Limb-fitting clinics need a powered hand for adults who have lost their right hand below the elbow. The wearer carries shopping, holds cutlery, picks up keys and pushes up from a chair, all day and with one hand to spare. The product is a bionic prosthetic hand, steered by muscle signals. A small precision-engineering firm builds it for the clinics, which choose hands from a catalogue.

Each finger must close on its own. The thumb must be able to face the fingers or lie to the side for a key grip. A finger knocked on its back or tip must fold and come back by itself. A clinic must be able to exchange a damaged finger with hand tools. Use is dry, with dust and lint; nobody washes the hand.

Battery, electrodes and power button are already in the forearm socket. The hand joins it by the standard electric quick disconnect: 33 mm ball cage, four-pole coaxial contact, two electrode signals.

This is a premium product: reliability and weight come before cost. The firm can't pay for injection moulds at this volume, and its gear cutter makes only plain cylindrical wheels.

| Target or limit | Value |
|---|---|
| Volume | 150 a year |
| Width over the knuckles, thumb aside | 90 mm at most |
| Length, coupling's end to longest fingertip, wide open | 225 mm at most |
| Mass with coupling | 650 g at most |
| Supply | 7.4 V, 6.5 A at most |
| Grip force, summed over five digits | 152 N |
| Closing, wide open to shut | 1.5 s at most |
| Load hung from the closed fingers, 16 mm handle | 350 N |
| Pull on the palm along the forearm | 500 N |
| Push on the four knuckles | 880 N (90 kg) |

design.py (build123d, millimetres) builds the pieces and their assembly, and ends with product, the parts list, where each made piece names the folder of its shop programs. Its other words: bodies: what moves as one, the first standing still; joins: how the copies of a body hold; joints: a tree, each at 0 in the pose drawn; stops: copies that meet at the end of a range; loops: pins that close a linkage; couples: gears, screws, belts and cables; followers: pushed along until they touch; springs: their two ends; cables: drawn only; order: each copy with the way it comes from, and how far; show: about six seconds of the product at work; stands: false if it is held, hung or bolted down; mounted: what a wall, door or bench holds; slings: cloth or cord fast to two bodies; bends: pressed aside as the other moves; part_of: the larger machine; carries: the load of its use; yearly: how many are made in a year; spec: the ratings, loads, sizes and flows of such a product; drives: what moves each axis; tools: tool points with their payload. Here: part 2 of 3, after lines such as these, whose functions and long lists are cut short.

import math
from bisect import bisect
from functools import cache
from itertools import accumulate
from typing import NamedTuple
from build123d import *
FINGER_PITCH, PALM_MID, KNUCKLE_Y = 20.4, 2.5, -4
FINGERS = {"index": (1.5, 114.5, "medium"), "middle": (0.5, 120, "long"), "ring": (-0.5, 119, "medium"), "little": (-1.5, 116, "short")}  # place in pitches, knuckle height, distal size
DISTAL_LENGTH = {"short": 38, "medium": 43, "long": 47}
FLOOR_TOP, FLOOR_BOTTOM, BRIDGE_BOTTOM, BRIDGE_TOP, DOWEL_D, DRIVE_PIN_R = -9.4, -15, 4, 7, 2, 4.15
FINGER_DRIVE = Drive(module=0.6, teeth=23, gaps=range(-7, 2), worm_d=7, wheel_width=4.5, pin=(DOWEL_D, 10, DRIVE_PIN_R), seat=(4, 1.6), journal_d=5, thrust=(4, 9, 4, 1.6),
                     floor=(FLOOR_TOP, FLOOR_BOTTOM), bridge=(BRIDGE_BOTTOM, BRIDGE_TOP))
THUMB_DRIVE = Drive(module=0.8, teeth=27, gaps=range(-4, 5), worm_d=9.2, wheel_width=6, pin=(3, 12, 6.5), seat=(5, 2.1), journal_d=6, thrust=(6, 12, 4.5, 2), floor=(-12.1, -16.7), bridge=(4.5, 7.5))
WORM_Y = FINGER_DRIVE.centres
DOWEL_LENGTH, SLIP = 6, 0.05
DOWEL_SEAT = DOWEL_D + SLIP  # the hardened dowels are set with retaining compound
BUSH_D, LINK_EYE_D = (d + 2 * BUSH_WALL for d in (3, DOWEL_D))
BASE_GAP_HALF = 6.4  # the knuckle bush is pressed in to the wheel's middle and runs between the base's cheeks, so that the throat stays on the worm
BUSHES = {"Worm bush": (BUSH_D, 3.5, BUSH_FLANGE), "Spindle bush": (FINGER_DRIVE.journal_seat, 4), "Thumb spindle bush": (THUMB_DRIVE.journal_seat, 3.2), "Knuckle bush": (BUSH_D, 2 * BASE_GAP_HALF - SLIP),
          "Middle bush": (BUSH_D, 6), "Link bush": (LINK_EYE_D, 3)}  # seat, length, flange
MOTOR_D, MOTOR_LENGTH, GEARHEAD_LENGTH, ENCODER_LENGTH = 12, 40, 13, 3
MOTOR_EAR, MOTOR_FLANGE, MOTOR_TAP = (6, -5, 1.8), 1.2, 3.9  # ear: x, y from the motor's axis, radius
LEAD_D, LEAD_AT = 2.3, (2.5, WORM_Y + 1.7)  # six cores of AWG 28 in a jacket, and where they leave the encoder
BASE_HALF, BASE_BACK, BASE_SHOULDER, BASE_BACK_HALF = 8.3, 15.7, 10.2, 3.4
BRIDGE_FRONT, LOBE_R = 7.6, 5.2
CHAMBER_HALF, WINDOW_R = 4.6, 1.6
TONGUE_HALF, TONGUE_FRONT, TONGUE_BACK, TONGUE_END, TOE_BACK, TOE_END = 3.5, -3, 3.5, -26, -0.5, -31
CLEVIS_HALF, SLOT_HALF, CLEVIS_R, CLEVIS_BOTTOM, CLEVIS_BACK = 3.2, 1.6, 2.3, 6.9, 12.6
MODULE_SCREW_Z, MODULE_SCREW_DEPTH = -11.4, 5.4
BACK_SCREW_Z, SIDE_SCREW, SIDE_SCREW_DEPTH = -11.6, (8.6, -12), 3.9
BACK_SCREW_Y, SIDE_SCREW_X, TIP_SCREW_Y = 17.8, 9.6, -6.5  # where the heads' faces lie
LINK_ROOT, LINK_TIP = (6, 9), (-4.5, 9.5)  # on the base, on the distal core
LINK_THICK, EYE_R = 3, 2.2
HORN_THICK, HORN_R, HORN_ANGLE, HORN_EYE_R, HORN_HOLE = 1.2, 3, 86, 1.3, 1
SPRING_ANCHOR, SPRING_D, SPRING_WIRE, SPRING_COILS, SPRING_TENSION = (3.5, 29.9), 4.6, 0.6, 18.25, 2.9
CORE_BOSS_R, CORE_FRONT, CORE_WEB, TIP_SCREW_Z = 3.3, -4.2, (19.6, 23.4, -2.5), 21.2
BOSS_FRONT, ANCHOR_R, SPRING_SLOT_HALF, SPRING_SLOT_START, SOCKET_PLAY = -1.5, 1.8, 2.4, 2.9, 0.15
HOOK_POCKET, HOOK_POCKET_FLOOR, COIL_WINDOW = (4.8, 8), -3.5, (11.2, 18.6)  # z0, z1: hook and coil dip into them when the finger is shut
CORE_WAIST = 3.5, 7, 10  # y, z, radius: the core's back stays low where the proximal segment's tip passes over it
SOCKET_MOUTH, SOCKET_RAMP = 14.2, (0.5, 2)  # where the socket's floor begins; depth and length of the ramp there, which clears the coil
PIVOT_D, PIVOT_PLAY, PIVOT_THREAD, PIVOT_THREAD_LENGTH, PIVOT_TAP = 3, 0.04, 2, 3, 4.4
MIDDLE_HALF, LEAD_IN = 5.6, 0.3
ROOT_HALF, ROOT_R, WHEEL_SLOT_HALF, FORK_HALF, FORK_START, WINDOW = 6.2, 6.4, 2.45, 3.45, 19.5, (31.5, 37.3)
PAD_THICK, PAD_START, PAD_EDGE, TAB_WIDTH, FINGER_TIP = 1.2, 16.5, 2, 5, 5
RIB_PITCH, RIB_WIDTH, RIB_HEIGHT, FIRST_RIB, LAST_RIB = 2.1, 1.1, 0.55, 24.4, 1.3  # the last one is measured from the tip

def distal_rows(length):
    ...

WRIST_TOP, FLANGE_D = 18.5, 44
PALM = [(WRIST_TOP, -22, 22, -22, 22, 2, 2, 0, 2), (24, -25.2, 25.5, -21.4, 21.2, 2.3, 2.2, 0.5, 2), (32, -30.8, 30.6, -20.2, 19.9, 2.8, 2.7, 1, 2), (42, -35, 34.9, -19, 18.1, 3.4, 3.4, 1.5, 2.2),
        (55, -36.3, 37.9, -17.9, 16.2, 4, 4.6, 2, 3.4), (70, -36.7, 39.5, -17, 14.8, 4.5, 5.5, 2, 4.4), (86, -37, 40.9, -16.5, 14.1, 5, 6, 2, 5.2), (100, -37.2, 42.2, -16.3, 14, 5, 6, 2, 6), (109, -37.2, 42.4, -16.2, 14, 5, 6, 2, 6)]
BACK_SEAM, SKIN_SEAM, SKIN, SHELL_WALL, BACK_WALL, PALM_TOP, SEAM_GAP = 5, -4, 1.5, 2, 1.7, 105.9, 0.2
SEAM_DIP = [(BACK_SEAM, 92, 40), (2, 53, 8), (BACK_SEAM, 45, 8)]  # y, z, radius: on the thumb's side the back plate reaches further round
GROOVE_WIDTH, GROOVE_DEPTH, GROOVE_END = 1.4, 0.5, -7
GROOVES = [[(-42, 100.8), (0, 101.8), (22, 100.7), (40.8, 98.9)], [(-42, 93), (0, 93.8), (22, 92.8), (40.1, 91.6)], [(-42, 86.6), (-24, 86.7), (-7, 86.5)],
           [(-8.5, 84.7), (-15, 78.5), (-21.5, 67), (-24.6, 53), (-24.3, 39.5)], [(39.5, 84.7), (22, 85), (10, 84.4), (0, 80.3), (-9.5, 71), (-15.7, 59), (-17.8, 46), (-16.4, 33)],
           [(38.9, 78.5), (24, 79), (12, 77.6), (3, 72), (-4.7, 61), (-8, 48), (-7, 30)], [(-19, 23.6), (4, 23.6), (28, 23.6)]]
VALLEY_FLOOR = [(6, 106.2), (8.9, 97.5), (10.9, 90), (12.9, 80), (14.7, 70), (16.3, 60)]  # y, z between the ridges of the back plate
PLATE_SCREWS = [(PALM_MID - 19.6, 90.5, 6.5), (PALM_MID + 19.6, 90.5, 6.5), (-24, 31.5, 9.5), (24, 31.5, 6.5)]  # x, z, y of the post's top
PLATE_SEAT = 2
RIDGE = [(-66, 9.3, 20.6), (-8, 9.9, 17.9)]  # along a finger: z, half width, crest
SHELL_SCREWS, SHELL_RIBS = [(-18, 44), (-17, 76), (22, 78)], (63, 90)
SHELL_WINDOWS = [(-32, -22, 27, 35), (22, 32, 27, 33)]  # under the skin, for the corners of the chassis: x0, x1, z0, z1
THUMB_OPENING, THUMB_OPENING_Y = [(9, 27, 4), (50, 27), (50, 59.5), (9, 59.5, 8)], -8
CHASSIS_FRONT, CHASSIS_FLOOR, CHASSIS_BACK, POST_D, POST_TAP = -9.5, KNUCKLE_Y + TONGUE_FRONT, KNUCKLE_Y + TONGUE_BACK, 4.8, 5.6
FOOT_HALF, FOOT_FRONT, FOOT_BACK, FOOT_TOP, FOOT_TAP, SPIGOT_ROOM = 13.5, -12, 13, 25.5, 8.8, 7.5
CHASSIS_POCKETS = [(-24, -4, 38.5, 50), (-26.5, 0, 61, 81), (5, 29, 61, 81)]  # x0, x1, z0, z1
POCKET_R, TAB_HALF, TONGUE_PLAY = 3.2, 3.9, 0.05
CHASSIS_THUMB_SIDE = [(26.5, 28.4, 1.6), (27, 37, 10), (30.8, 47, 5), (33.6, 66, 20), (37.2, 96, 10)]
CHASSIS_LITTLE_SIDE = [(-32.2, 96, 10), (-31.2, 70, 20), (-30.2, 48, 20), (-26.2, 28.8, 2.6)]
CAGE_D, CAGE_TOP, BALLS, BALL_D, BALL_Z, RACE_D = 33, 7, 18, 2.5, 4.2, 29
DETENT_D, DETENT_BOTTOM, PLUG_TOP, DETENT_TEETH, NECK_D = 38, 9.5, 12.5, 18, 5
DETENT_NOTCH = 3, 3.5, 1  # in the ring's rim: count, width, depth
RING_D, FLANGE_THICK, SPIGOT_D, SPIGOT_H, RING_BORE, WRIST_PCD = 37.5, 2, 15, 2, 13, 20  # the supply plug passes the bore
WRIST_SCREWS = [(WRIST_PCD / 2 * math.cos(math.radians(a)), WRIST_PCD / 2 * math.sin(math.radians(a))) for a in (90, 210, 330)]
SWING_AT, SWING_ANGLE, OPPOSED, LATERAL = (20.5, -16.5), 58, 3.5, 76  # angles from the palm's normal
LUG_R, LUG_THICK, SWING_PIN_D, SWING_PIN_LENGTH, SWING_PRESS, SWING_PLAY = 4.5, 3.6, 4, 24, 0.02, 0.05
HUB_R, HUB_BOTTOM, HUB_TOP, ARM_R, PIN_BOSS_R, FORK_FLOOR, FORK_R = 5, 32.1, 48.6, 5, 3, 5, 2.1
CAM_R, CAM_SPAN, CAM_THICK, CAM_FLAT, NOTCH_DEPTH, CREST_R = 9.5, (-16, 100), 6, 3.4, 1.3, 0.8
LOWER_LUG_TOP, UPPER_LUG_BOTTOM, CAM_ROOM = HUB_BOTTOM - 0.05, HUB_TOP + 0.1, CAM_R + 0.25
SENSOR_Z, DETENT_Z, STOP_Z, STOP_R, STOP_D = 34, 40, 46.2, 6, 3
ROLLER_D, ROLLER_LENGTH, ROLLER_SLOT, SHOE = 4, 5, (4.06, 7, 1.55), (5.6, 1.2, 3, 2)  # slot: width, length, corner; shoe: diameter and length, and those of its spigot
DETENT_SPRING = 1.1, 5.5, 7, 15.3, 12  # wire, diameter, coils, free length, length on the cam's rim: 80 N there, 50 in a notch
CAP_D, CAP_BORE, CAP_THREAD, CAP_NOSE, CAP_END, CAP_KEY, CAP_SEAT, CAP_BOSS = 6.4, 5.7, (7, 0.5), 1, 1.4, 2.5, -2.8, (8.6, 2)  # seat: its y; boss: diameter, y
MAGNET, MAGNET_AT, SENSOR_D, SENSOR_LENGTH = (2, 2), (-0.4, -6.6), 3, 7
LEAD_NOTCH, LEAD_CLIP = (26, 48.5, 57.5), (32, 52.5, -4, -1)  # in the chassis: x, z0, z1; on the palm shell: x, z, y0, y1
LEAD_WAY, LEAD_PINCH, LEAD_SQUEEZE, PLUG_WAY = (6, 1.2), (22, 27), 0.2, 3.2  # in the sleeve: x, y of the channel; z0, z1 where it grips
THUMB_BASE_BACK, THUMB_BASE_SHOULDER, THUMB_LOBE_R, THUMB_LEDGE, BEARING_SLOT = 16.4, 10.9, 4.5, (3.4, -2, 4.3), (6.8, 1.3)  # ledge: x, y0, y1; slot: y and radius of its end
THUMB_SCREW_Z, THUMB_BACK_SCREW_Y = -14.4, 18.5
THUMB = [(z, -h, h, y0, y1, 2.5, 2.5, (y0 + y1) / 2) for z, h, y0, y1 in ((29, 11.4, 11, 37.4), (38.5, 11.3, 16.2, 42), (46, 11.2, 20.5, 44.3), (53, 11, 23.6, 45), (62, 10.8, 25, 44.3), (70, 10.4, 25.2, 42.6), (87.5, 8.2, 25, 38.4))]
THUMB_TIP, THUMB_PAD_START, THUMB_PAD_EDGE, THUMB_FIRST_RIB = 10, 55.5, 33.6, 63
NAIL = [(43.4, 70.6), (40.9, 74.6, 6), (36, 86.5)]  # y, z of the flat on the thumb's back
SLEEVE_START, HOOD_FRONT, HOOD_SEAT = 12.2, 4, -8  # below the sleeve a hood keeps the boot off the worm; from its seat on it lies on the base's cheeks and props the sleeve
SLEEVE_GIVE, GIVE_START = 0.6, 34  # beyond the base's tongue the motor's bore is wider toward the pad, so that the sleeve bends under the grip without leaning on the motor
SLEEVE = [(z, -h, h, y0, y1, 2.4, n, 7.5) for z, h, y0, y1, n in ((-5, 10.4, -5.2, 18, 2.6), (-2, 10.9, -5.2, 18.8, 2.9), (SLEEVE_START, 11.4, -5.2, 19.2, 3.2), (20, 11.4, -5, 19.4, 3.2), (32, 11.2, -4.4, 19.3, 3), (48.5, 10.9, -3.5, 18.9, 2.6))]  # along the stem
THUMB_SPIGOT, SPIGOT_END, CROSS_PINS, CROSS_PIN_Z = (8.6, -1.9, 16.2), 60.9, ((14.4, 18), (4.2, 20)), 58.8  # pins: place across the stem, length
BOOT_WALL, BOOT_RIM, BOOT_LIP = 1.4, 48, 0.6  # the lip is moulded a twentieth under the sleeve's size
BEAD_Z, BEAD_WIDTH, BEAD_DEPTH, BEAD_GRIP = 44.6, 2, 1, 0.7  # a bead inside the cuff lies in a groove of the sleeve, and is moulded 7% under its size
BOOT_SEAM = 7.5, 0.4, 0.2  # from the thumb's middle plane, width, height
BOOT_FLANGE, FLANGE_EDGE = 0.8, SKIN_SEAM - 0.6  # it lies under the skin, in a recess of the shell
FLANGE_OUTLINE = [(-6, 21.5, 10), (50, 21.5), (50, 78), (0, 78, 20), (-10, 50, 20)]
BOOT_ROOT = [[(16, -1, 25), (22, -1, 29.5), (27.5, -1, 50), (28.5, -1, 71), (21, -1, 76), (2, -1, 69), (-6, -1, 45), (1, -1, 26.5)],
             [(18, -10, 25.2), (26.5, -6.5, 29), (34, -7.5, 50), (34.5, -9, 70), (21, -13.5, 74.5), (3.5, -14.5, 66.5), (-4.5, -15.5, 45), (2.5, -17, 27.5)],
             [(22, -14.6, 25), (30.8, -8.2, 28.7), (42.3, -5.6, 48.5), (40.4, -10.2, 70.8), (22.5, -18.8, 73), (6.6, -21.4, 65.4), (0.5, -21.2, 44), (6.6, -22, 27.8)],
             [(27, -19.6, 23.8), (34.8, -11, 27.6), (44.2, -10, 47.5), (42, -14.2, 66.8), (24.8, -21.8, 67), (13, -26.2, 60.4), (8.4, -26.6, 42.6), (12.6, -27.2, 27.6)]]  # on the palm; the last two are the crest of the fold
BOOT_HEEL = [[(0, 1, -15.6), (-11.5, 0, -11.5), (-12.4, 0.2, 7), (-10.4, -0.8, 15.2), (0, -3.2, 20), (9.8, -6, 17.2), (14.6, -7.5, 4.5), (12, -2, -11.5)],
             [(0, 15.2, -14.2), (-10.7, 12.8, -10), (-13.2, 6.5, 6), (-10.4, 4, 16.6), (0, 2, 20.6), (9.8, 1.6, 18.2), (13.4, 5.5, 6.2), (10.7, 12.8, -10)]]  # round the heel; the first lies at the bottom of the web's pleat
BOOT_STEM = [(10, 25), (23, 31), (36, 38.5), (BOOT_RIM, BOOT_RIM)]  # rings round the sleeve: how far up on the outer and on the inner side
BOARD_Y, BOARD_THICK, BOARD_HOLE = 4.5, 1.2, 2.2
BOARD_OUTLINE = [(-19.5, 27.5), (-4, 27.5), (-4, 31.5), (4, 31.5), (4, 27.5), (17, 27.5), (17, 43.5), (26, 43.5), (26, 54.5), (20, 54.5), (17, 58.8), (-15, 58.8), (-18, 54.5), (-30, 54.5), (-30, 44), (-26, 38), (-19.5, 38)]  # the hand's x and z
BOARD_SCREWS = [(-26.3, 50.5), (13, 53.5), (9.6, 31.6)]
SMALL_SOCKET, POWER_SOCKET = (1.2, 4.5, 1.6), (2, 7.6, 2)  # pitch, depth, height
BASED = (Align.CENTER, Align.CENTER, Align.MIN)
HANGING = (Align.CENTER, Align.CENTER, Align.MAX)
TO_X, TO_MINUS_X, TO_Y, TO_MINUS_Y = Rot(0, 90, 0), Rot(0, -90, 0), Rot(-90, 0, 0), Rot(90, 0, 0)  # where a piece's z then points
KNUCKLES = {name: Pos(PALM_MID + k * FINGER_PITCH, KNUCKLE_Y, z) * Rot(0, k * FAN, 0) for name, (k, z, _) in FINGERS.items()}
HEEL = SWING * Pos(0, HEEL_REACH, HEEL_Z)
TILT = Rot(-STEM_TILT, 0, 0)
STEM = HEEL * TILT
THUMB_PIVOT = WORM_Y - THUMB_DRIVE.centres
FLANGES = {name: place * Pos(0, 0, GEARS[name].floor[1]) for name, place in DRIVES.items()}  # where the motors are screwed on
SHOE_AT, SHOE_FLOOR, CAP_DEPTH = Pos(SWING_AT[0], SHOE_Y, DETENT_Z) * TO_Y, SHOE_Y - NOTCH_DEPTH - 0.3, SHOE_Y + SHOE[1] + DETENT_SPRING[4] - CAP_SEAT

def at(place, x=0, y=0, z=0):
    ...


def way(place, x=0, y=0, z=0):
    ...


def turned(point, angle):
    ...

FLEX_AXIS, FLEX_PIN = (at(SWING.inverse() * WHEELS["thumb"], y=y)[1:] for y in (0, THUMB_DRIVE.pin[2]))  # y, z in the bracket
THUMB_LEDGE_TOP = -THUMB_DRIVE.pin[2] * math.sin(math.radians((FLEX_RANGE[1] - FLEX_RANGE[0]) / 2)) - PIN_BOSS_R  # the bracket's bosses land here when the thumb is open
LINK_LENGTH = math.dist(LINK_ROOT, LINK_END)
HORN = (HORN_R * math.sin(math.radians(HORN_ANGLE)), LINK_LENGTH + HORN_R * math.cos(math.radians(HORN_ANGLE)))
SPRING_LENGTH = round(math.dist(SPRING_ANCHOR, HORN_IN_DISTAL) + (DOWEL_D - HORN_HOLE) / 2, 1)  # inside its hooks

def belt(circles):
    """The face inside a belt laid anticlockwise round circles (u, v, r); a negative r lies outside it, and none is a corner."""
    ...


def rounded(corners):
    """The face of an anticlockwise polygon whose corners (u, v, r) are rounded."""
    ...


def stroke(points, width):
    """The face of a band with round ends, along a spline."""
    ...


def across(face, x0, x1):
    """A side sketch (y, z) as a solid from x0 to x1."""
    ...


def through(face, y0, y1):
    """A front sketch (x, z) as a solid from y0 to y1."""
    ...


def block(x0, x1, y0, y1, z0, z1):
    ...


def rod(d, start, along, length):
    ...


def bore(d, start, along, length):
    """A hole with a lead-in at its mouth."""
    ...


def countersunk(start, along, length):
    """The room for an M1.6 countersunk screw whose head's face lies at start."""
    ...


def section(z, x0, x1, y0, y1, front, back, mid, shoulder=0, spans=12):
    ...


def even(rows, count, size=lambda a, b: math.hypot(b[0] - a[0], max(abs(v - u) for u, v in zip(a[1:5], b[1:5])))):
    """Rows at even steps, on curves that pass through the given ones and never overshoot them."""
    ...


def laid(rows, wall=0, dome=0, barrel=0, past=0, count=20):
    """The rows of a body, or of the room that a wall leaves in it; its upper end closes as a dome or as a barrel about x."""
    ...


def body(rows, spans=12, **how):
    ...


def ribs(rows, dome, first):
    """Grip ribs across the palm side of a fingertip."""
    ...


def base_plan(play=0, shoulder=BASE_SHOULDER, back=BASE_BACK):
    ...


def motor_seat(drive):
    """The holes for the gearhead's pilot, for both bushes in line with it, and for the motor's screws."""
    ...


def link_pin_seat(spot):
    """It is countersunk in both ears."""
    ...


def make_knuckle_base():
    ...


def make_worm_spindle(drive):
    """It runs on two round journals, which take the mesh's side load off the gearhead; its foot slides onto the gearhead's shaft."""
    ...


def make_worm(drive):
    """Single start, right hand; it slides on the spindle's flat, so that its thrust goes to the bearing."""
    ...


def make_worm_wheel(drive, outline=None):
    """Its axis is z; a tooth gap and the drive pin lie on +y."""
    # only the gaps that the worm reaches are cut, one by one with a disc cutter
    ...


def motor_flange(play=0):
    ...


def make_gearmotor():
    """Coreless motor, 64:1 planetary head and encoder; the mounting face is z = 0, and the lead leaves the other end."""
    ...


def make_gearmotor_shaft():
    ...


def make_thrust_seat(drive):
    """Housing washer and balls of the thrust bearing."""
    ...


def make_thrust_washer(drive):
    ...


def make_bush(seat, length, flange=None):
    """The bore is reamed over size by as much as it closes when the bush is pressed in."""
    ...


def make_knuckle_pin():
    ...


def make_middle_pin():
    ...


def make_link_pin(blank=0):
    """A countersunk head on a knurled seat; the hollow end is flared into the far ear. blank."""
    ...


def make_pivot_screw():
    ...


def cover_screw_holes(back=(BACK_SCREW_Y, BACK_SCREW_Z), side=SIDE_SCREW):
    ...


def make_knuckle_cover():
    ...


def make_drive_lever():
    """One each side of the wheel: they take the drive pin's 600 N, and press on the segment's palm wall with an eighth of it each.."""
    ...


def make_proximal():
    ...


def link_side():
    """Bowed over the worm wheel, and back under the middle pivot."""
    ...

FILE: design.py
def make_link():
    with BuildPart() as link:
        extrude(Plane.YZ * link_side(), amount=LINK_THICK / 2, both=True)
        for x in (-LINK_THICK / 2, HORN_THICK / 2):  # the horn is thinned for the spring's hook
            add(across(horn_relief(), x, x + (LINK_THICK - HORN_THICK) / 2), mode=Mode.SUBTRACT)
        with BuildSketch(Plane.YZ):
            with Locations((0, 0), (0, LINK_LENGTH)):
                Circle(LINK_EYE_D / 2)
            with Locations(HORN):
                Circle(HORN_HOLE / 2)
        extrude(amount=LINK_THICK, both=True, mode=Mode.SUBTRACT)
    return link.part


def horn_relief():
    return Pos(0, LINK_LENGTH) * Rot(0, 0, -HORN_ANGLE) * rounded([(-4, EYE_R + 0.1), (4, EYE_R + 0.1), (4, 8), (-4, 8)])


def make_distal_core():
    with BuildPart() as core:
        y, z, r = CORE_WAIST
        side = belt([(0, 0, CORE_BOSS_R), (y + r, z, -r), (*SPRING_ANCHOR, ANCHOR_R), (CORE_FRONT + 1, CORE_WEB[1], 1), (CORE_FRONT - 2.1, 13.9, -2.1), (*LINK_TIP, 2.3)])
        extrude(Plane.YZ * side, amount=CLEVIS_HALF, both=True)
        add(through(rounded([(-SPRING_SLOT_HALF, SPRING_SLOT_START, 1.3), (SPRING_SLOT_HALF, SPRING_SLOT_START, 1.3), (SPRING_SLOT_HALF, 40), (-SPRING_SLOT_HALF, 40)]), CORE_WEB[2], 10), mode=Mode.SUBTRACT)
        for (start, end), depth in ((HOOK_POCKET, CORE_WEB[2] - HOOK_POCKET_FLOOR), (COIL_WINDOW, 10)):
            with BuildSketch(Plane.XZ.offset(-CORE_WEB[2])):
                with Locations((0, (start + end) / 2)):
                    RectangleRounded(2 * SPRING_SLOT_HALF, end - start, 1.3)
            extrude(amount=depth, mode=Mode.SUBTRACT)
        with BuildSketch(Plane.XZ.offset(-BOSS_FRONT)):  # the link's slot, on both sides of a web that takes the tip screw
            for end, sign in ((CORE_WEB[0], -1), (CORE_WEB[1], 1)):
                with Locations((0, end + sign * 15)):
                    RectangleRounded(2 * SLOT_HALF, 30, 1.3)
            with Locations((0, TIP_SCREW_Z)):
                Circle(1.6 / 2)
        extrude(amount=10, mode=Mode.SUBTRACT)
        add([*(bore(d, (CLEVIS_HALF, *spot), (-1, 0, 0), 10) for d, spot in ((BUSH_D, (0, 0)), (DOWEL_SEAT, SPRING_ANCHOR))), *link_pin_seat(LINK_TIP)], mode=Mode.SUBTRACT)
    return core.part


def make_return_spring():
    with BuildPart() as spring:
        Cylinder(SPRING_D / 2, SPRING_LENGTH, align=BASED)
        Hole(SPRING_D / 2 - SPRING_WIRE)
    return spring.part


@cache
def distal_body(size, wall=0):
    return body(distal_rows(DISTAL_LENGTH[size]), dome=FINGER_TIP, wall=wall, past=wall)


@cache
def ribbed_distal(size):
    return distal_body(size).fuse(*ribs(distal_rows(DISTAL_LENGTH[size]), FINGER_TIP, FIRST_RIB))


@cache
def pad_zone():
    """All that lies on the pad's side of its seam."""
    side = rounded([(-25, PAD_START), (PAD_EDGE, PAD_START, 4), (PAD_EDGE, 70), (-25, 70)])
    tab = belt([(-TAB_WIDTH / 2, 0), (TAB_WIDTH / 2, 0), (0, TIP_SCREW_Z, TAB_WIDTH / 2)])
    return across(side, -25, 25) - through(tab, -30, 0)


def make_distal_shell(size):
    with BuildPart() as shell:
        add(distal_body(size))
        add(pad_zone() - distal_body(size, PAD_THICK), mode=Mode.SUBTRACT)
        extrude(Plane.YZ * rounded([(-9, 16), (11, 2.5), (11, 50), (-9, 50)]), amount=9, both=True, mode=Mode.INTERSECT)
        corner = ANCHOR_R + SOCKET_PLAY
        back, end = (v + corner for v in SPRING_ANCHOR)
        entry = [(CORE_FRONT, SOCKET_MOUTH + SOCKET_RAMP[1]), (CORE_FRONT - SOCKET_RAMP[0], SOCKET_MOUTH), (-10, SOCKET_MOUTH), (-10, 0)]
        socket = rounded([(back, 0), (back, end, corner), (0.2, end, 1.5), (CORE_FRONT, 25.2), *entry])
        add(across(socket, -CLEVIS_HALF - 0.1, CLEVIS_HALF + 0.1), mode=Mode.SUBTRACT)
        add(rod(SPRING_D + 2 * SOCKET_PLAY, (0, SPRING_ANCHOR[0], 0), (0, 0, 1), SPRING_ANCHOR[1] + 0.8), mode=Mode.SUBTRACT)  # a channel for the coil
        add(countersunk((0, TIP_SCREW_Y, TIP_SCREW_Z), (0, 1, 0), 4), mode=Mode.SUBTRACT)
    return shell.part


def make_finger_pad(size):
    with BuildPart() as pad:
        add(ribbed_distal(size))
        add(pad_zone() - distal_body(size, PAD_THICK), mode=Mode.INTERSECT)
    return pad.part


# ---------------------------------------------------------------- thumb
def make_thumb_base():
    """A knuckle base for the thumb's larger drive."""
    (floor, bottom), (under, top), (ledge, front, back), (slot_end, slot_r) = THUMB_DRIVE.floor, THUMB_DRIVE.bridge, THUMB_LEDGE, BEARING_SLOT
    half, corner = BASE_GAP_HALF, WINDOW_R - 0.05
    gap = lambda *side: rounded([*side, *((-x, *rest) for x, *rest in side[::-1])])
    with BuildPart() as base:
        extrude(Plane.YZ * thumb_cheek(), amount=BASE_HALF, both=True)
        extrude(base_plan(0, THUMB_BASE_SHOULDER, THUMB_BASE_BACK), amount=20, both=True, mode=Mode.INTERSECT)
        add(through(gap((half, floor, corner), (half, 10)), -10, front), mode=Mode.SUBTRACT)
        add(through(gap((ledge, floor, corner), (ledge, THUMB_LEDGE_TOP), (half, THUMB_LEDGE_TOP), (half, 10)), front, back), mode=Mode.SUBTRACT)
        add(through(gap((half, floor, corner), (half, 10)), back, BRIDGE_FRONT), mode=Mode.SUBTRACT)
        add(through(gap((half, floor, corner), (half, under, corner)), BRIDGE_FRONT, 20), mode=Mode.SUBTRACT)
        add(across(belt([(slot_end, floor + slot_r, slot_r), (20, floor + slot_r, slot_r)]), -10, 10), mode=Mode.SUBTRACT)  # it leaves the thrust bearing a flat seat
        add(block(-TONGUE_HALF, TONGUE_HALF, TONGUE_FRONT, TONGUE_BACK, TOE_END, floor))
        add([bore(PIVOT_D, (BASE_HALF, THUMB_PIVOT, 0), (-1, 0, 0), 20), *motor_seat(THUMB_DRIVE)], mode=Mode.SUBTRACT)
        add(rod(2, (0, TONGUE_FRONT, THUMB_SCREW_Z), (0, 1, 0), MODULE_SCREW_DEPTH), mode=Mode.SUBTRACT)
        add(rod(1.6, (0, THUMB_BASE_BACK, THUMB_SCREW_Z), (0, -1, 0), THUMB_BASE_BACK - WORM_Y), mode=Mode.SUBTRACT)
        add(rod(1.6, (BASE_HALF, SIDE_SCREW[0], THUMB_SCREW_Z), (-1, 0, 0), SIDE_SCREW_DEPTH), mode=Mode.SUBTRACT)
    return base.part


def thumb_cheek():
    bottom, top = THUMB_DRIVE.floor[1], THUMB_DRIVE.bridge[1]
    return belt([(1, bottom), (THUMB_BASE_BACK, bottom), (THUMB_BASE_BACK, THUMB_DRIVE.bridge[0]), (THUMB_BASE_BACK - 3, top), (LOBE_R, top), (THUMB_PIVOT, 0, THUMB_LOBE_R)])


def cam_spot(angle, r=CAM_R):
    """A point of the cam: where the roller stands when the thumb is swung out by that angle."""
    return turned((0, -r), -angle)


def bracket_plan():
    first, last = (cam_spot(a) for a in CAM_SPAN)
    with BuildSketch(mode=Mode.PRIVATE) as plan:
        with BuildLine():
            ThreePointArc(first, cam_spot(sum(CAM_SPAN) / 2), last)
            Polyline(last, (-ROOT_HALF, HUB_R), (-ROOT_HALF, 20), (ROOT_HALF, 20), (ROOT_HALF, -1), first)
        make_face()
    return plan.sketch


def stop_sector():
    """The room for the stop pin; its two flanks end the swing."""
    flank = lambda angle, side, r: turned((side * STOP_D / 2, -r), -angle)
    return rounded([(*flank(OPPOSED, 1, STOP_R - 1.4), 1.6), (*flank(LATERAL, -1, STOP_R - 1.4), 1.6), flank(LATERAL, -1, 14), flank(OPPOSED, 1, 14)])


def make_thumb_bracket():
    """Its origin is on the swing axis, at the hand's z = 0."""
    fork = THUMB_DRIVE.wheel_width / 2 + 0.1
    with BuildPart() as bracket:
        extrude(Pos(0, 0, HUB_BOTTOM) * bracket_plan(), amount=HUB_TOP - HUB_BOTTOM, dir=(0, 0, 1))
        side = belt([(-12, HUB_BOTTOM), (FLEX_AXIS[0], HUB_BOTTOM), (*FLEX_PIN, PIN_BOSS_R), (*FLEX_AXIS, ARM_R), (HUB_R, HUB_TOP), (-12, HUB_TOP)])
        extrude(Plane.YZ * side, amount=12, both=True, mode=Mode.INTERSECT)
        extrude(Pos(0, 0, HUB_BOTTOM) * rounded([(-fork, FORK_FLOOR, FORK_R), (fork, FORK_FLOOR, FORK_R), (fork, 22), (-fork, 22)]), amount=20, dir=(0, 0, 1), mode=Mode.SUBTRACT)
        add(block(-12, 12, -12, CAM_FLAT, DETENT_Z - CAM_THICK / 2, DETENT_Z + CAM_THICK / 2), mode=Mode.SUBTRACT)
        extrude(Pos(0, 0, DETENT_Z) * stop_sector(), amount=10, dir=(0, 0, 1), mode=Mode.SUBTRACT)
        add(bore(SWING_PIN_D + SWING_PLAY, (0, 0, HUB_BOTTOM), (0, 0, 1), 20), mode=Mode.SUBTRACT)
        add([bore(d + SLIP, (ROOT_HALF, *spot), (-1, 0, 0), 15) for d, spot in ((BUSH_D, FLEX_AXIS), (THUMB_DRIVE.pin[0], FLEX_PIN))], mode=Mode.SUBTRACT)
        add(rod(MAGNET[0] + SLIP, (MAGNET_AT[0], MAGNET_AT[1], SENSOR_Z), (0, -1, 0), 5), mode=Mode.SUBTRACT)
    return bracket.part

def make_thumb_cam():
    """Hardened."""
    notches = [cam_spot(angle, CAM_R + ROLLER_D / 2 - NOTCH_DEPTH) for angle in (OPPOSED, LATERAL)]
    with BuildPart() as cam:
        with BuildSketch() as plan:
            add(bracket_plan())
            with Locations((0, CAM_FLAT)):
                Rectangle(30, 30, align=(Align.CENTER, Align.MIN), mode=Mode.SUBTRACT)
            with Locations(*notches):
                Circle((ROLLER_D + SLIP) / 2, mode=Mode.SUBTRACT)
            fillet([v for v in plan.vertices() if abs(math.hypot(v.X, v.Y) - CAM_R) < 0.01 and min(math.dist((v.X, v.Y), spot) for spot in notches) < ROLLER_D / 2 + SLIP], CREST_R)
            Circle((SWING_PIN_D + SWING_PLAY) / 2, mode=Mode.SUBTRACT)
        extrude(amount=(CAM_THICK - SLIP) / 2, both=True)
    return cam.part


def make_detent_shoe():
    """It passes the spring's force to the roller.."""
    d, length, spigot, reach = SHOE
    with BuildPart() as shoe:
        Cylinder(d / 2, length, align=BASED)
        Cylinder(spigot / 2, length + reach, align=BASED)
        chamfer(shoe.edges().filter_by(GeomType.CIRCLE).sort_by(Axis.Z)[-1], LEAD_IN)
    return shoe.part


def make_detent_spring():
    wire, d, _, _, length = DETENT_SPRING
    return make_round(d, length, d - 2 * wire)


def make_detent_cap():
    """It is screwed home on its nose, which is z = 0, and so gives the spring its length.."""
    with BuildPart() as cap:
        Cylinder(CAP_D / 2, CAP_DEPTH + CAP_END, align=BASED)
        chamfer(cap.edges().filter_by(GeomType.CIRCLE).sort_by(Axis.Z)[-1], LEAD_IN)
        with Locations((0, 0, CAP_NOSE)):
            Cylinder(CAP_THREAD[0] / 2, CAP_BOSS[1] - CAP_SEAT - CAP_NOSE, align=BASED)
        Cylinder(CAP_BORE / 2, CAP_DEPTH, align=BASED, mode=Mode.SUBTRACT)
        with BuildSketch():
            RegularPolygon((CAP_KEY + SLIP) / 2, 6, major_radius=False)
        extrude(amount=20, mode=Mode.SUBTRACT)
    return cap.part


def thumb_spigot(play=0):
    half, front, back = THUMB_SPIGOT
    return Solid.extrude(Face(section(SLEEVE[-1][0] - 1, -half - play, half + play, front - play, back + play, 2.8, 2.8, 7, spans=8)), (0, 0, SPIGOT_END - SLEEVE[-1][0] + 1 + play))


def cross_pin_holes():
    return [rod(DOWEL_D, (-15, y, CROSS_PIN_Z), (1, 0, 0), 30) for y, _ in CROSS_PINS]


def cuff_band(depth, play=0):
    """All that lies round the sleeve at the height of the cuff's bead, down to that depth under its face."""
    z, x0, x1, y0, y1, *shape = min(laid(SLEEVE, count=80), key=lambda row: abs(row[0] - BEAD_Z))
    waist = Face(section(BEAD_Z - 3, x0 + depth, x1 - depth, y0 + depth, y1 - depth, *shape))
    return block(-14, 14, -7, 22, BEAD_Z - BEAD_WIDTH / 2 - play, BEAD_Z + BEAD_WIDTH / 2 + play) - Solid.extrude(waist, (0, 0, 6))


def make_thumb_sleeve():
    """It carries the shell on the thumb's base, round the motor."""
    over, bottom, room = Rot(0, 180, 0), THUMB_DRIVE.floor[1], MOTOR_D + 0.4
    motor_end, (x, y), (low, high), wide, narrow = MOTOR_LENGTH - bottom + 0.3, LEAD_WAY, LEAD_PINCH, LEAD_D / 2 + 0.15, (LEAD_D - LEAD_SQUEEZE) / 2
    with BuildPart() as sleeve:
        add([body(SLEEVE, count=16), thumb_spigot()])
        add([block(-15, 15, -10, HOOD_FRONT, -10, SLEEVE_START), cuff_band(BEAD_DEPTH, 0.1)], mode=Mode.SUBTRACT)
        behind_cheeks = across(rounded([(0.8, bottom), (20, bottom), (20, 10), (-17.6, 10)]), -12, 12)
        for play, depth in ((0, 25), (0.1, HOOD_SEAT - bottom)):
            add(over * (Solid.extrude(Pos(0, 0, bottom) * base_plan(play, THUMB_BASE_SHOULDER, THUMB_BASE_BACK), (0, 0, depth)) & behind_cheeks), mode=Mode.SUBTRACT)
        add(over * block(-TONGUE_HALF - 0.1, TONGUE_HALF + 0.1, TONGUE_FRONT, TONGUE_BACK + 0.1, TOE_END - 0.5, 0), mode=Mode.SUBTRACT)
        add([over * Pos(0, 0, bottom - FLOOR_BOTTOM) * flange_room(), block(-TONGUE_HALF - 0.1, TONGUE_HALF + 0.1, 0, WORM_Y, 0, -TONGUE_END)], mode=Mode.SUBTRACT)
        add([rod(room, (0, WORM_Y, motor_end), (0, 0, -1), 70), block(-4.2, 4.2, WORM_Y, 20, SLEEVE[-1][0], motor_end)], mode=Mode.SUBTRACT)
        extrude(Pos(0, 0, GIVE_START) * belt([(0, WORM_Y - give, room / 2) for give in (0, SLEEVE_GIVE)]), amount=motor_end - GIVE_START, dir=(0, 0, 1), mode=Mode.SUBTRACT)
        # the plug passes a slot over the motor; the lead turns in the thumb's tip, is laid into an open channel, and is pressed into its narrow part
        extrude(Pos(0, 0, motor_end - 1) * belt([(-LEAD_AT[0], LEAD_AT[1], PLUG_WAY / 2), (x, y, PLUG_WAY / 2)]), amount=10, dir=(0, 0, 1), mode=Mode.SUBTRACT)
        add([block(x - half, x + half, -8, y + wide, z0, z1) for half, z0, z1 in ((wide, 0, low), (narrow, low, high), (wide, high, 70))], mode=Mode.SUBTRACT)
        add([over * hole for hole in cover_screw_holes((THUMB_BACK_SCREW_Y, THUMB_SCREW_Z), (SIDE_SCREW[0], THUMB_SCREW_Z))], mode=Mode.SUBTRACT)
        add([over * rod(d, (0, y, THUMB_SCREW_Z), (0, -1, 0), 6) for d, y in ((2.2, 0), (4.4, TONGUE_FRONT - 2))], mode=Mode.SUBTRACT)
        add(cross_pin_holes(), mode=Mode.SUBTRACT)
    return sleeve.part


@cache
def thumb_body(wall=0):
    return body(THUMB, dome=THUMB_TIP, wall=wall, past=wall)


@cache
def ribbed_thumb():
    return thumb_body().fuse(*ribs(THUMB, THUMB_TIP, THUMB_FIRST_RIB))


@cache
def thumb_pad_zone():
    return across(rounded([(0, THUMB_PAD_START), (THUMB_PAD_EDGE, THUMB_PAD_START, 3.5), (THUMB_PAD_EDGE, 110), (0, 110)]), -30, 30)


def make_thumb_shell():
    with BuildPart() as shell:
        add(thumb_body())
        add(thumb_pad_zone() - thumb_body(PAD_THICK), mode=Mode.SUBTRACT)
        add(across(rounded([*NAIL[::-1], (50, NAIL[0][1]), (50, NAIL[-1][1])]), -15, 15), mode=Mode.SUBTRACT)
        add(TILT * block(-30, 30, -40, 40, SLEEVE[-1][0], 110), mode=Mode.INTERSECT)
        add([TILT * thumb_spigot(0.1), TILT * rod(MOTOR_D + 0.6, (0, WORM_Y, 0), (0, 0, 1), MOTOR_LENGTH - THUMB_DRIVE.floor[1] + 0.3)], mode=Mode.SUBTRACT)
        add(thumb_body(3) & (TILT * block(-30, 30, -40, 40, SPIGOT_END - 0.5, 110)), mode=Mode.SUBTRACT)
        add([TILT * hole for hole in cross_pin_holes()], mode=Mode.SUBTRACT)
    return shell.part


def make_thumb_pad():
    with BuildPart() as pad:
        add(ribbed_thumb())
        add(thumb_pad_zone() - thumb_body(PAD_THICK), mode=Mode.INTERSECT)
    return pad.part


def boot_rings():
    rings = [[Vector(p) for p in ring] for ring in BOOT_ROOT] + [[Vector(at(HEEL, *p)) for p in ring] for ring in BOOT_HEEL]
    for outer, inner in BOOT_STEM:
        _, _, half, y0, y1, front, back, mid = min(laid(SLEEVE, count=80), key=lambda row: abs(row[0] - inner))
        ring = []
        for c, s in (turned((1, 0), 45 * k) for k in range(8)):
            bulge = lambda v: math.copysign(abs(round(v, 9)) ** (2 / (back if c > 0 else front)), v)
            ring.append(Vector(at(STEM, -(half + BOOT_WALL) * bulge(s), mid + ((y1 - mid if c > 0 else mid - y0) + BOOT_WALL) * bulge(c), (outer + inner) / 2 + c * (outer - inner) / 2)))
        rings.append(ring)
    return rings


@cache
def boot_body(wall=0):
    """The boot's outside, or the room in it: a loft through rings of eight points, from inside the palm to the rim."""
    rings = boot_rings()

    def inward(i, k):
        """The step that leaves a wall of one on both sides of a fold."""
        spans = [rings[j + 1][k] - rings[j][k] for j in (max(i - 1, 0), min(i, len(rings) - 2))]
        before, after = (span.cross(rings[i][(k + 1) % 8] - rings[i][k - 1]).normalized() for span in spans)
        return (before + after) / (1 + before.dot(after))

    axes = {0: Vector(0, 1, 0), len(rings) - 1: Vector(way(STEM, z=1))}
    moved = []
    for i, ring in enumerate(rings):
        steps = [inward(i, k) for k in range(8)]
        if i in axes:
            steps = [(step - axes[i] * step.dot(axes[i])).normalized() * (1 + bool(i) * BOOT_LIP / BOOT_WALL) + axes[i] * 0.5 for step in steps]
        moved.append([v for point, step in zip(ring, steps) for v in point + step * wall])
    hoops = [[Vector(row[3 * k:3 * k + 3]) for k in range(8)] for row in even(moved, 4 * len(rings) - 3, lambda a, b: 1)]
    hoops[1:-1] = [[(a + b * 2 + c) / 4 for a, b, c in zip(*hoops[i:i + 3])] for i in range(len(hoops) - 2)]  # the folds are rounded
    for _ in range(2):  # a smooth point between each two
        hoops = [[p for k in range(-2, len(h) - 2) for p in (h[k], (h[k] + h[k + 1]) * (9 / 16) - (h[k - 1] + h[k + 2]) / 16)] for h in hoops]
    skin = Face.make_surface_from_array_of_points([hoop + hoop[:1] for hoop in hoops], tol=0.02)
    return Solid(Shell([skin, *(Face(Wire([edge])) for edge in skin.edges() if (edge @ 0 - edge @ 1).length < 1e-4)])).fix()


def flange_zone():
    return through(rounded(FLANGE_OUTLINE), -40, FLANGE_EDGE)


@cache
def flanged_boot():
    """Its outside, with the flange and the two seams that run down the thumb."""
    x, width, height = BOOT_SEAM
    seams = [boot_body(-height) & (HEEL * block(side * x - width / 2, side * x + width / 2, 6, 60, -30, 60)) for side in (1, -1)]
    return (boot_body() & block(-100, 100, -100, FLANGE_EDGE, 0, 130)) + seams + (flange_zone() & palm_body(SKIN))


@cache
def boot_seat():
    """What the boot stands on: the shell's recess, and the corner of the chassis."""
    return palm_body(SKIN + BOOT_FLANGE) + block(SWING_AT[0], CHASSIS_THUMB_SIDE[1][0], CHASSIS_FRONT - 1, 0, LOWER_LUG_TOP - LUG_THICK - 0.5, SHELL_WINDOWS[1][3])


@cache
def boot_room():
    return boot_body(BOOT_WALL) - STEM * cuff_band(BEAD_DEPTH + BEAD_GRIP)


def make_thumb_boot():
    with BuildPart() as boot:
        add(flanged_boot())
        add(boot_room(), mode=Mode.SUBTRACT)
        add(boot_seat(), mode=Mode.SUBTRACT)
    return boot.part


# ---------------------------------------------------------------- palm
@cache
def palm_body(wall=0):
    return body(PALM, spans=20, wall=wall, past=wall)


@cache
def knuckle_rooms():
    """What the palm's covers leave free for the fingers."""
    side = rounded([(0.2, FLOOR_BOTTOM - SEAM_GAP), (30, FLOOR_BOTTOM - SEAM_GAP), (30, 12), (-6.6, 12), (-6.6, -7.8)])
    half = FINGER_PITCH / 2
    rooms = [KNUCKLES[name] * across(side, -half - 0.2 - 8 * (k < -1), half + 0.2 + 8 * (k > 1)) for name, (k, _, _) in FINGERS.items()]
    return block(-60, 60, -40, 40, PALM_TOP, 130).fuse(*rooms)


def flange_room():
    return Solid.extrude(Pos(0, WORM_Y, FLOOR_BOTTOM + 1) * motor_flange(0.3), (0, 0, -MOTOR_FLANGE - 1.3))


def motor_room():
    return rod(MOTOR_D + 0.5, (0, WORM_Y, 0), (0, 0, -1), MOTOR_LENGTH - FLOOR_BOTTOM + 0.5)


def back_zone():
    """All that lies on the back plate's side of its seam."""
    return block(-60, 0, BACK_SEAM, 40, 0, 130) + across(rounded([(BACK_SEAM, 0), (40, 0), (40, 130), (BACK_SEAM, 130), *SEAM_DIP]), 0, 60)


def chassis_outline():
    xz = lambda name, x, z, r: (*at(KNUCKLES[name], x, 0, z)[::2], r)
    top = []
    for name, (k, z, _) in FINGERS.items():  # a tab for each finger's screw, and a shoulder under its base
        tab = [xz(name, TAB_HALF, FLOOR_BOTTOM, 1.6), xz(name, TAB_HALF, FLOOR_TOP, 2), xz(name, -TAB_HALF, FLOOR_TOP, 2), xz(name, -TAB_HALF, FLOOR_BOTTOM, 1.6)]
        top += tab[k > 1:4 - (k < -1)]
        if k > -1:
            after = list(FINGERS)[list(FINGERS).index(name) + 1]
            step = FINGER_PITCH / 2 + (2 if FINGERS[after][1] > z else -2)
            top += [xz(name, -step, FLOOR_BOTTOM, 0), xz(after, FINGER_PITCH - step, FLOOR_BOTTOM, 0)]
    foot = [(-FOOT_HALF, FOOT_TOP - 1.5, 2), (-FOOT_HALF, WRIST_TOP), (FOOT_HALF, WRIST_TOP), (FOOT_HALF, FOOT_TOP + 1, 2)]
    return rounded(foot + CHASSIS_THUMB_SIDE + top + CHASSIS_LITTLE_SIDE)


def toe_window():
    half, top, end = TONGUE_HALF + TONGUE_PLAY, TONGUE_END + 1.5, TOE_END - 1.7
    return rounded([(-half, end, 1.6), (half, end, 1.6), (half, top, 1.6), (-half, top, 1.6)])


def make_chassis():
    x, y = SWING_AT
    with BuildPart() as chassis:
        add(through(chassis_outline(), CHASSIS_FRONT, CHASSIS_BACK))
        add(block(-FOOT_HALF, FOOT_HALF, FOOT_FRONT, FOOT_BACK, WRIST_TOP, FOOT_TOP))
        for place in KNUCKLES.values():  # pockets for the tongues of the knuckle bases
            half = TONGUE_HALF + TONGUE_PLAY
            add(place * through(rounded([(-half, TONGUE_END - 1.7, 1.6), (half, TONGUE_END - 1.7, 1.6), (half, 0), (-half, 0)]), TONGUE_FRONT, 10), mode=Mode.SUBTRACT)
            add(place * through(toe_window(), -10, TOE_BACK + TONGUE_PLAY), mode=Mode.SUBTRACT)  # the toe hooks under the lip that this leaves, so that the screw is not prised
            add(place * block(-7, 7, TONGUE_FRONT, 10, FLOOR_BOTTOM, 0), mode=Mode.SUBTRACT)
            add(place * rod(2.2, (0, 0, MODULE_SCREW_Z), (0, -1, 0), 10), mode=Mode.SUBTRACT)
        for x0, x1, z0, z1 in CHASSIS_POCKETS:
            add(through(rounded([(x0, z0, POCKET_R), (x1, z0, POCKET_R), (x1, z1, POCKET_R), (x0, z1, POCKET_R)]), CHASSIS_FLOOR, 5), mode=Mode.SUBTRACT)
        for px, pz, top in PLATE_SCREWS + [(*spot, BOARD_Y) for spot in BOARD_SCREWS]:
            add(rod(POST_D, (px, CHASSIS_BACK, pz), (0, 1, 0), top - CHASSIS_BACK))
            add(rod(2, (px, top, pz), (0, -1, 0), POST_TAP), mode=Mode.SUBTRACT)
        lug = belt([(x + LUG_R, CHASSIS_FRONT), (x - LUG_R, CHASSIS_FRONT), (x, y, LUG_R)])
        for z in (LOWER_LUG_TOP - LUG_THICK, UPPER_LUG_BOTTOM):
            extrude(Pos(0, 0, z) * lug, amount=LUG_THICK, dir=(0, 0, 1))
        cam_room = rounded([(x - CAM_ROOM, LOWER_LUG_TOP, 2.1), (40, LOWER_LUG_TOP), (40, UPPER_LUG_BOTTOM), (x - CAM_ROOM, UPPER_LUG_BOTTOM, 2.1)])
        add(through(cam_room, -30, y + CAM_ROOM), mode=Mode.SUBTRACT)
        inner, low, high = LEAD_NOTCH
        add(through(rounded([(inner, low, 2.5), (40, low), (40, high), (inner, high, 2.5)]), -30, 10), mode=Mode.SUBTRACT)
        add(bore(SWING_PIN_D - SWING_PRESS, (x, y, LOWER_LUG_TOP - LUG_THICK), (0, 0, 1), 30), mode=Mode.SUBTRACT)
        add(rod(CAP_BOSS[0], (x, CHASSIS_BACK, DETENT_Z), (0, 1, 0), CAP_BOSS[1] - CHASSIS_BACK))
        with BuildSketch(Plane.XZ.offset(-CAP_SEAT)), Locations((x, DETENT_Z)):
            RectangleRounded(*ROLLER_SLOT)
        extrude(amount=5, mode=Mode.SUBTRACT)
        add([rod(d, (x, start, DETENT_Z), (0, 1, 0), 10) for d, start in ((CAP_THREAD[0], CAP_SEAT), (CAP_BORE, SHOE_FLOOR))], mode=Mode.SUBTRACT)
        holes = [(x, SENSOR_Z, SENSOR_D + 0.1), (x, STOP_Z, STOP_D), *((*spot, 2.2) for spot in SHELL_SCREWS)]
        add([rod(d, (hx, CHASSIS_FRONT, hz), (0, 1, 0), CHASSIS_BACK - CHASSIS_FRONT) for hx, hz, d in holes], mode=Mode.SUBTRACT)
        add([bore(SPIGOT_D, (0, 0, WRIST_TOP), (0, 0, 1), SPIGOT_ROOM), *(rod(3, (*spot, WRIST_TOP), (0, 0, 1), FOOT_TAP) for spot in WRIST_SCREWS)], mode=Mode.SUBTRACT)
    return chassis.part


def make_palm_shell():
    """The hard palm: it shows at the sides, and carries the rubber skin in front."""
    with BuildPart() as shell:
        add(palm_body())
        add(block(-60, 60, -40, SKIN_SEAM, 0, 130) - palm_body(SKIN), mode=Mode.SUBTRACT)
        add(flange_zone() - palm_body(SKIN + BOOT_FLANGE), mode=Mode.SUBTRACT)
        add(back_zone(), mode=Mode.SUBTRACT)
        room = palm_body(SKIN + SHELL_WALL).cut(*(rod(6, (x, CHASSIS_FRONT, z), (0, -1, 0), 15) for x, z in SHELL_SCREWS), *(block(-40, 40, -30, CHASSIS_FRONT, z, z + 1.4) for z in SHELL_RIBS))
        add(room, mode=Mode.SUBTRACT)
        add(knuckle_rooms(), mode=Mode.SUBTRACT)
        add(through(Face(chassis_outline().outer_wire().offset_2d(0.25)), CHASSIS_FRONT, 10) & block(-60, 60, -40, 40, WRIST_TOP + 1, 130), mode=Mode.SUBTRACT)
        add([through(rounded(THUMB_OPENING), -40, THUMB_OPENING_Y), *(block(x0, x1, -40, SKIN_SEAM, z0, z1) for x0, x1, z0, z1 in SHELL_WINDOWS)], mode=Mode.SUBTRACT)
        add([rod(3, (x, CHASSIS_FRONT, z), (0, -1, 0), 4) for x, z in SHELL_SCREWS], mode=Mode.SUBTRACT)
        add([place * through(belt([(2.3, 0), (-2.3, 0), (0, MODULE_SCREW_Z, 2.3)]), -20, TONGUE_FRONT) for place in KNUCKLES.values()], mode=Mode.SUBTRACT)
        add([place * room for place in KNUCKLES.values() for room in (motor_room(), flange_room())], mode=Mode.SUBTRACT)
        x, z, front, back = LEAD_CLIP  # it grips the thumb's lead and keeps it off the chassis's edge
        add(block(x - 1.8, x + 3, front, back, z - 2.4, z + 2.4))
        add([rod(LEAD_D - LEAD_SQUEEZE / 2, (x, -10, z), (0, 1, 0), 10), block(x - 2, x, -10, 0, z - LEAD_D / 2 + LEAD_SQUEEZE, z + LEAD_D / 2 - LEAD_SQUEEZE)], mode=Mode.SUBTRACT)
    return shell.part


@cache
def grooved_palm():
    return palm_body().cut(*(through(stroke(line, GROOVE_WIDTH), -30, GROOVE_END) - palm_body(GROOVE_DEPTH) for line in GROOVES))


@cache
def skin_zone():
    """All that lies on the skin's side of its seams."""
    return block(-70, 70, -45, SKIN_SEAM, WRIST_TOP + 0.05, 130) - knuckle_rooms()


def skin_opening():
    """The boot stands in it."""
    return boot_body() & block(-100, 100, -30, FLANGE_EDGE, 0, 130)


def make_palm_skin():
    with BuildPart() as skin:
        add(grooved_palm())
        add(skin_zone() - palm_body(SKIN), mode=Mode.INTERSECT)
        add(skin_opening(), mode=Mode.SUBTRACT)
    return skin.part


def valley_zone(drop=0):
    """All that lies over the floor of the valleys between the ridges."""
    floor = [(y - drop, z) for y, z in VALLEY_FLOOR]
    return Face(Wire([Edge.make_spline(floor), *Wire.make_polygon([floor[-1], (30, floor[-1][1]), (30, floor[0][1]), floor[0]], close=False).edges()]))


def make_back_plate():
    ridge = Solid.make_loft([section(z, -half, half, -5, y, 0, 2.4, 7) for z, half, y in RIDGE], ruled=True)
    outer = [at(KNUCKLES[name], 0, 0, FLOOR_BOTTOM)[0] for name in ("little", "index")]
    with BuildPart() as plate:
        add(palm_body())
        add(across(valley_zone(), *outer).cut(*(place * ridge for place in KNUCKLES.values())), mode=Mode.SUBTRACT)
        room = palm_body(BACK_WALL).cut(across(valley_zone(BACK_WALL), outer[0] - 3, outer[1] + 3), *(rod(6.2, (x, top, z), (0, 1, 0), 15) for x, z, top in PLATE_SCREWS))
        add(room, mode=Mode.SUBTRACT)
        add([place * through(rounded([(-3, FLOOR_BOTTOM - MOTOR_LENGTH - 0.5), (3, FLOOR_BOTTOM - MOTOR_LENGTH - 0.5), (3, 0), (-3, 0)]), 0, WORM_Y) for place in KNUCKLES.values()], mode=Mode.SUBTRACT)
        add([place * room for place in KNUCKLES.values() for room in (motor_room(), flange_room())], mode=Mode.SUBTRACT)
        add(back_zone(), mode=Mode.INTERSECT)
        add(knuckle_rooms(), mode=Mode.SUBTRACT)
        for x, z, top in PLATE_SCREWS:
            add([rod(2.3, (x, 0, z), (0, 1, 0), 25), rod(4.2, (x, top + PLATE_SEAT, z), (0, 1, 0), 15)], mode=Mode.SUBTRACT)
    return plate.part


# ---------------------------------------------------------------- wrist
def make_wrist_ring():
    with BuildPart() as ring:
        with BuildSketch(Plane.XZ):
            bore, spigot, neck, flange, under = RING_BORE / 2, SPIGOT_D / 2 - 0.03, RING_D / 2, FLANGE_D / 2, WRIST_TOP - FLANGE_THICK
            Polygon((bore + 0.4, PLUG_TOP), (neck - 0.4, PLUG_TOP), (neck, PLUG_TOP + 0.4), (neck, under), (flange - 0.6, under), (flange, under + 0.6), (flange, WRIST_TOP), (spigot, WRIST_TOP),
                    (spigot, WRIST_TOP + SPIGOT_H - 0.4), (spigot - 0.4, WRIST_TOP + SPIGOT_H), (bore, WRIST_TOP + SPIGOT_H), (bore, PLUG_TOP + 0.4), align=None)
        revolve(axis=Axis.Z)
        with Locations(*WRIST_SCREWS):
            Hole(3.4 / 2, 30)
    return ring.part


def make_plug_body():
    with BuildPart() as plug:
        with BuildSketch(Plane.XZ):
            race, rim, pilot = RACE_D / 2 - 0.05, CAGE_D / 2, RING_BORE / 2 - 0.03
            Polygon((13, 1), (race + 0.6, 1), (race + 0.6, 1.8), (race, 1.8), (race, CAGE_TOP + 0.05), (rim, CAGE_TOP + 0.05), (rim, DETENT_BOTTOM - 0.8), (rim - 1, DETENT_BOTTOM - 0.8), (rim - 1, PLUG_TOP),
                    (pilot, PLUG_TOP), (pilot, PLUG_TOP + 2), (NECK_D / 2, PLUG_TOP + 2), (NECK_D / 2, DETENT_BOTTOM), (13, DETENT_BOTTOM), align=None)
        revolve(axis=Axis.Z)
        with Locations(*WRIST_SCREWS):
            Hole(3.4 / 2, 30)
    return plug.part


def make_detent_ring():
    with BuildPart() as ring:
        with Locations((0, 0, DETENT_BOTTOM)):
            Cylinder(DETENT_D / 2, PLUG_TOP - DETENT_BOTTOM, align=BASED)
        Hole(CAGE_D / 2 - 1, 30)
        with PolarLocations(DETENT_D / 2, DETENT_TEETH), Locations((0, 0, PLUG_TOP + 2.5)):
            Cylinder(3, 4, rotation=(0, 90, 0), mode=Mode.SUBTRACT)
        with PolarLocations(DETENT_D / 2, DETENT_NOTCH[0]):
            Box(2 * DETENT_NOTCH[2], DETENT_NOTCH[1], 30, mode=Mode.SUBTRACT)
    return ring.part

def make_ball_cage():
    with BuildPart() as cage:
        Cylinder(CAGE_D / 2, CAGE_TOP, align=BASED)
        Hole(RACE_D / 2 + 0.05, 30)
        Cylinder(RACE_D / 2 + 0.7, 1.9, align=BASED, mode=Mode.SUBTRACT)
        with PolarLocations(CAGE_D / 2, BALLS, 6), Locations((0, 0, BALL_Z)):
            Cylinder(BALL_D / 2 + 0.02, 6, rotation=(0, 90, 0), mode=Mode.SUBTRACT)
        with PolarLocations(CAGE_D / 2, 9), Locations((0, 0, -5.3)):
            Cylinder(6, 6, rotation=(0, 90, 0), mode=Mode.SUBTRACT)
    return cage.part


def make_coaxial_socket():
    """Four rings: supply, ground and the two electrode signals.."""
    with BuildPart() as socket:
        with Locations((0, 0, 2)):
            Cylinder(5.5, DETENT_BOTTOM - 2, align=BASED)
            Cylinder(NECK_D / 2, FOOT_TOP - 2, align=BASED)  # a neck takes the wires through the ring and the chassis
            for d, depth in ((8, 2), (6, 4), (4, 6)):
                Cylinder(d / 2, depth, align=BASED, mode=Mode.SUBTRACT)
    return socket.part


# ---------------------------------------------------------------- board and standard parts
def make_board():
    with BuildPart() as board:
        extrude(rounded([(-x, z, 1) for x, z in BOARD_OUTLINE[::-1]]), amount=BOARD_THICK, dir=(0, 0, 1))
        with Locations(*[(-x, z) for x, z in BOARD_SCREWS]):
            Hole(BOARD_HOLE / 2, 5)
    return board.part


def plug_shape(poles, play=0):
    """It is pressed in from above; the lead leaves along +y, and the rib keys the plug."""
    pitch, depth, height = SMALL_SOCKET
    half = poles * pitch / 2 + 0.2 + play
    return block(-half, half, 0.8 - depth / 2 - play, depth / 2, 0.3, height) + block(half - 0.5, half + 0.3, -0.5 - play, 0.5 + play, 0.3, height)


def supply_plug_shape(play=0):
    """It slides in along its wires, which leave along +y; the rib on one side keys it."""
    pitch, depth, height = POWER_SOCKET
    half = 2 * pitch + 0.6 + play
    return block(-half, half, 1.6 - depth / 2, depth / 2, 0.25 - play, height - 0.25 + play) + block(0, half + 0.4, 1.6 - depth / 2, depth / 2, 0.25 - play, height / 2 + play)


def make_supply_socket():
    pitch, depth, height = POWER_SOCKET
    with BuildPart() as socket:
        Box(6 * pitch, depth, height, align=BASED)
        add(supply_plug_shape(0.02), mode=Mode.SUBTRACT)
    return socket.part


def make_supply_plug():
    pitch, depth, height = POWER_SOCKET
    with BuildPart() as plug:
        add([supply_plug_shape(), block(-2.6 * pitch, 2.6 * pitch, depth / 2, depth / 2 + 1, 0.25, height - 0.25)])
    return plug.part


def make_socket(poles):
    pitch, depth, height = SMALL_SOCKET
    with BuildPart() as socket:
        Box((poles + 1.5) * pitch, depth, height - 0.2, align=BASED)
        add(plug_shape(poles, 0.02), mode=Mode.SUBTRACT)
    return socket.part


def make_plug(poles):
    with BuildPart() as plug:
        add(plug_shape(poles))
    return plug.part


def make_cap_screw(d, length):
    """ISO 4762."""
    head, key = {2: (3.8, 1.5), 3: (5.5, 2.5)}[d]
    with BuildPart() as screw:
        Cylinder(d / 2, length, align=HANGING)
        Cylinder(head / 2, d, align=BASED)
        ends = screw.edges().filter_by(GeomType.CIRCLE).sort_by(Axis.Z)
        chamfer([ends[0], ends[-1]], d / 10)
        with BuildSketch(Plane.XY.offset(d)):
            RegularPolygon(key / 2, 6, major_radius=False)
        extrude(amount=-0.55 * d, mode=Mode.SUBTRACT)
    return screw.part


def make_countersunk_screw():
    """ISO 14581, M1.6 x 4; the head's face is z = 0."""
    with BuildPart() as screw:
        with BuildSketch(Plane.XZ):
            Polygon((0, 0), (0, -4), (0.65, -4), (0.8, -3.85), (0.8, -1), (1.5, -0.3), (1.5, 0), align=None)
        revolve(axis=Axis.Z)
        with BuildSketch():
            RegularPolygon(0.7, 6)
        extrude(amount=-0.6, mode=Mode.SUBTRACT)
    return screw.part


def make_round(d, length, bore=0, edge=0):
    """Dowel, magnet, sensor, washer or roller, from z = 0 up."""
    with BuildPart() as part:
        Cylinder(d / 2, length, align=BASED)
        if edge:
            chamfer(part.edges().filter_by(GeomType.CIRCLE), edge)
        if bore:
            Hole(bore / 2, 2 * length)
    return part.part


def make_insert():
    with BuildPart() as insert:
        Cylinder(1.5, 3, align=HANGING)
        Hole(1, 5)
    return insert.part


def make_ball(d):
    with BuildPart() as ball:
        Sphere(d / 2)
    return ball.part


if __name__ == "__main__":
    base, motor, shaft, lever = make_knuckle_base(), make_gearmotor(), make_gearmotor_shaft(), make_drive_lever()
    worm, spindle, wheel, thrust_seat, thrust_washer = (make(FINGER_DRIVE) for make in (make_worm, make_worm_spindle, make_worm_wheel, make_thrust_seat, make_thrust_washer))
    bushes = {name: make_bush(*size) for name, size in BUSHES.items()}
    knuckle_pin, middle_pin, link_pin, pivot_screw = make_knuckle_pin(), make_middle_pin(), make_link_pin(), make_pivot_screw()
    cover, proximal, link, core, spring = make_knuckle_cover(), make_proximal(), make_link(), make_distal_core(), make_return_spring()
    shells, pads = ({size: make(size) for size in DISTAL_LENGTH} for make in (make_distal_shell, make_finger_pad))
    dowel, drive_pin, thumb_pin = (make_round(d, length, edge=0.2) for d, length in ((DOWEL_D, DOWEL_LENGTH), FINGER_DRIVE.pin[:2], THUMB_DRIVE.pin[:2]))
    m2x5, m2x6, m3x16, countersunk_screw = make_cap_screw(2, 5), make_cap_screw(2, 6), make_cap_screw(3, 16), make_countersunk_screw()
    ball, insert, socket, plug = make_ball(BALL_D), make_insert(), make_socket(6), make_plug(6)
    assembly = Compound(children=[
        Location() * make_ball_cage(),  # Ball cage-1
        *[Rot(0, 0, 6 + k * 360 / BALLS) * Pos((RACE_D + BALL_D) / 2, 0, BALL_Z) * ball for k in range(BALLS)],  # Wrist ball
        Location() * make_plug_body(),  # Wrist plug-1
        Location() * make_detent_ring(),  # Detent ring-1
        Location() * make_coaxial_socket(),  # Coaxial socket-1
        Location() * make_wrist_ring(),  # Wrist ring-1
        *[Pos(*spot, DETENT_BOTTOM) * Rot(180, 0, 0) * m3x16 for spot in WRIST_SCREWS],  # Wrist screw
        Location() * make_chassis(),  # Chassis-1
        Location() * make_palm_shell(),  # Palm shell-1
        Location() * make_palm_skin(),  # Palm skin-1
        Location() * make_back_plate(),  # Back plate-1
        *[Pos(x, CHASSIS_FRONT, z) * TO_Y * insert for x, z in SHELL_SCREWS],  # Insert
        *[Pos(x, CHASSIS_FLOOR, z) * TO_Y * m2x5 for x, z in SHELL_SCREWS],  # Shell screw
        *[Pos(x, top + PLATE_SEAT, z) * TO_Y * m2x6 for x, z, top in PLATE_SCREWS],  # Plate screw
        *[p * base for p in KNUCKLES.values()],  # Knuckle base
        *[p * Pos(0, WORM_Y, 0) * motor for p in FLANGES.values()],  # Gearmotor
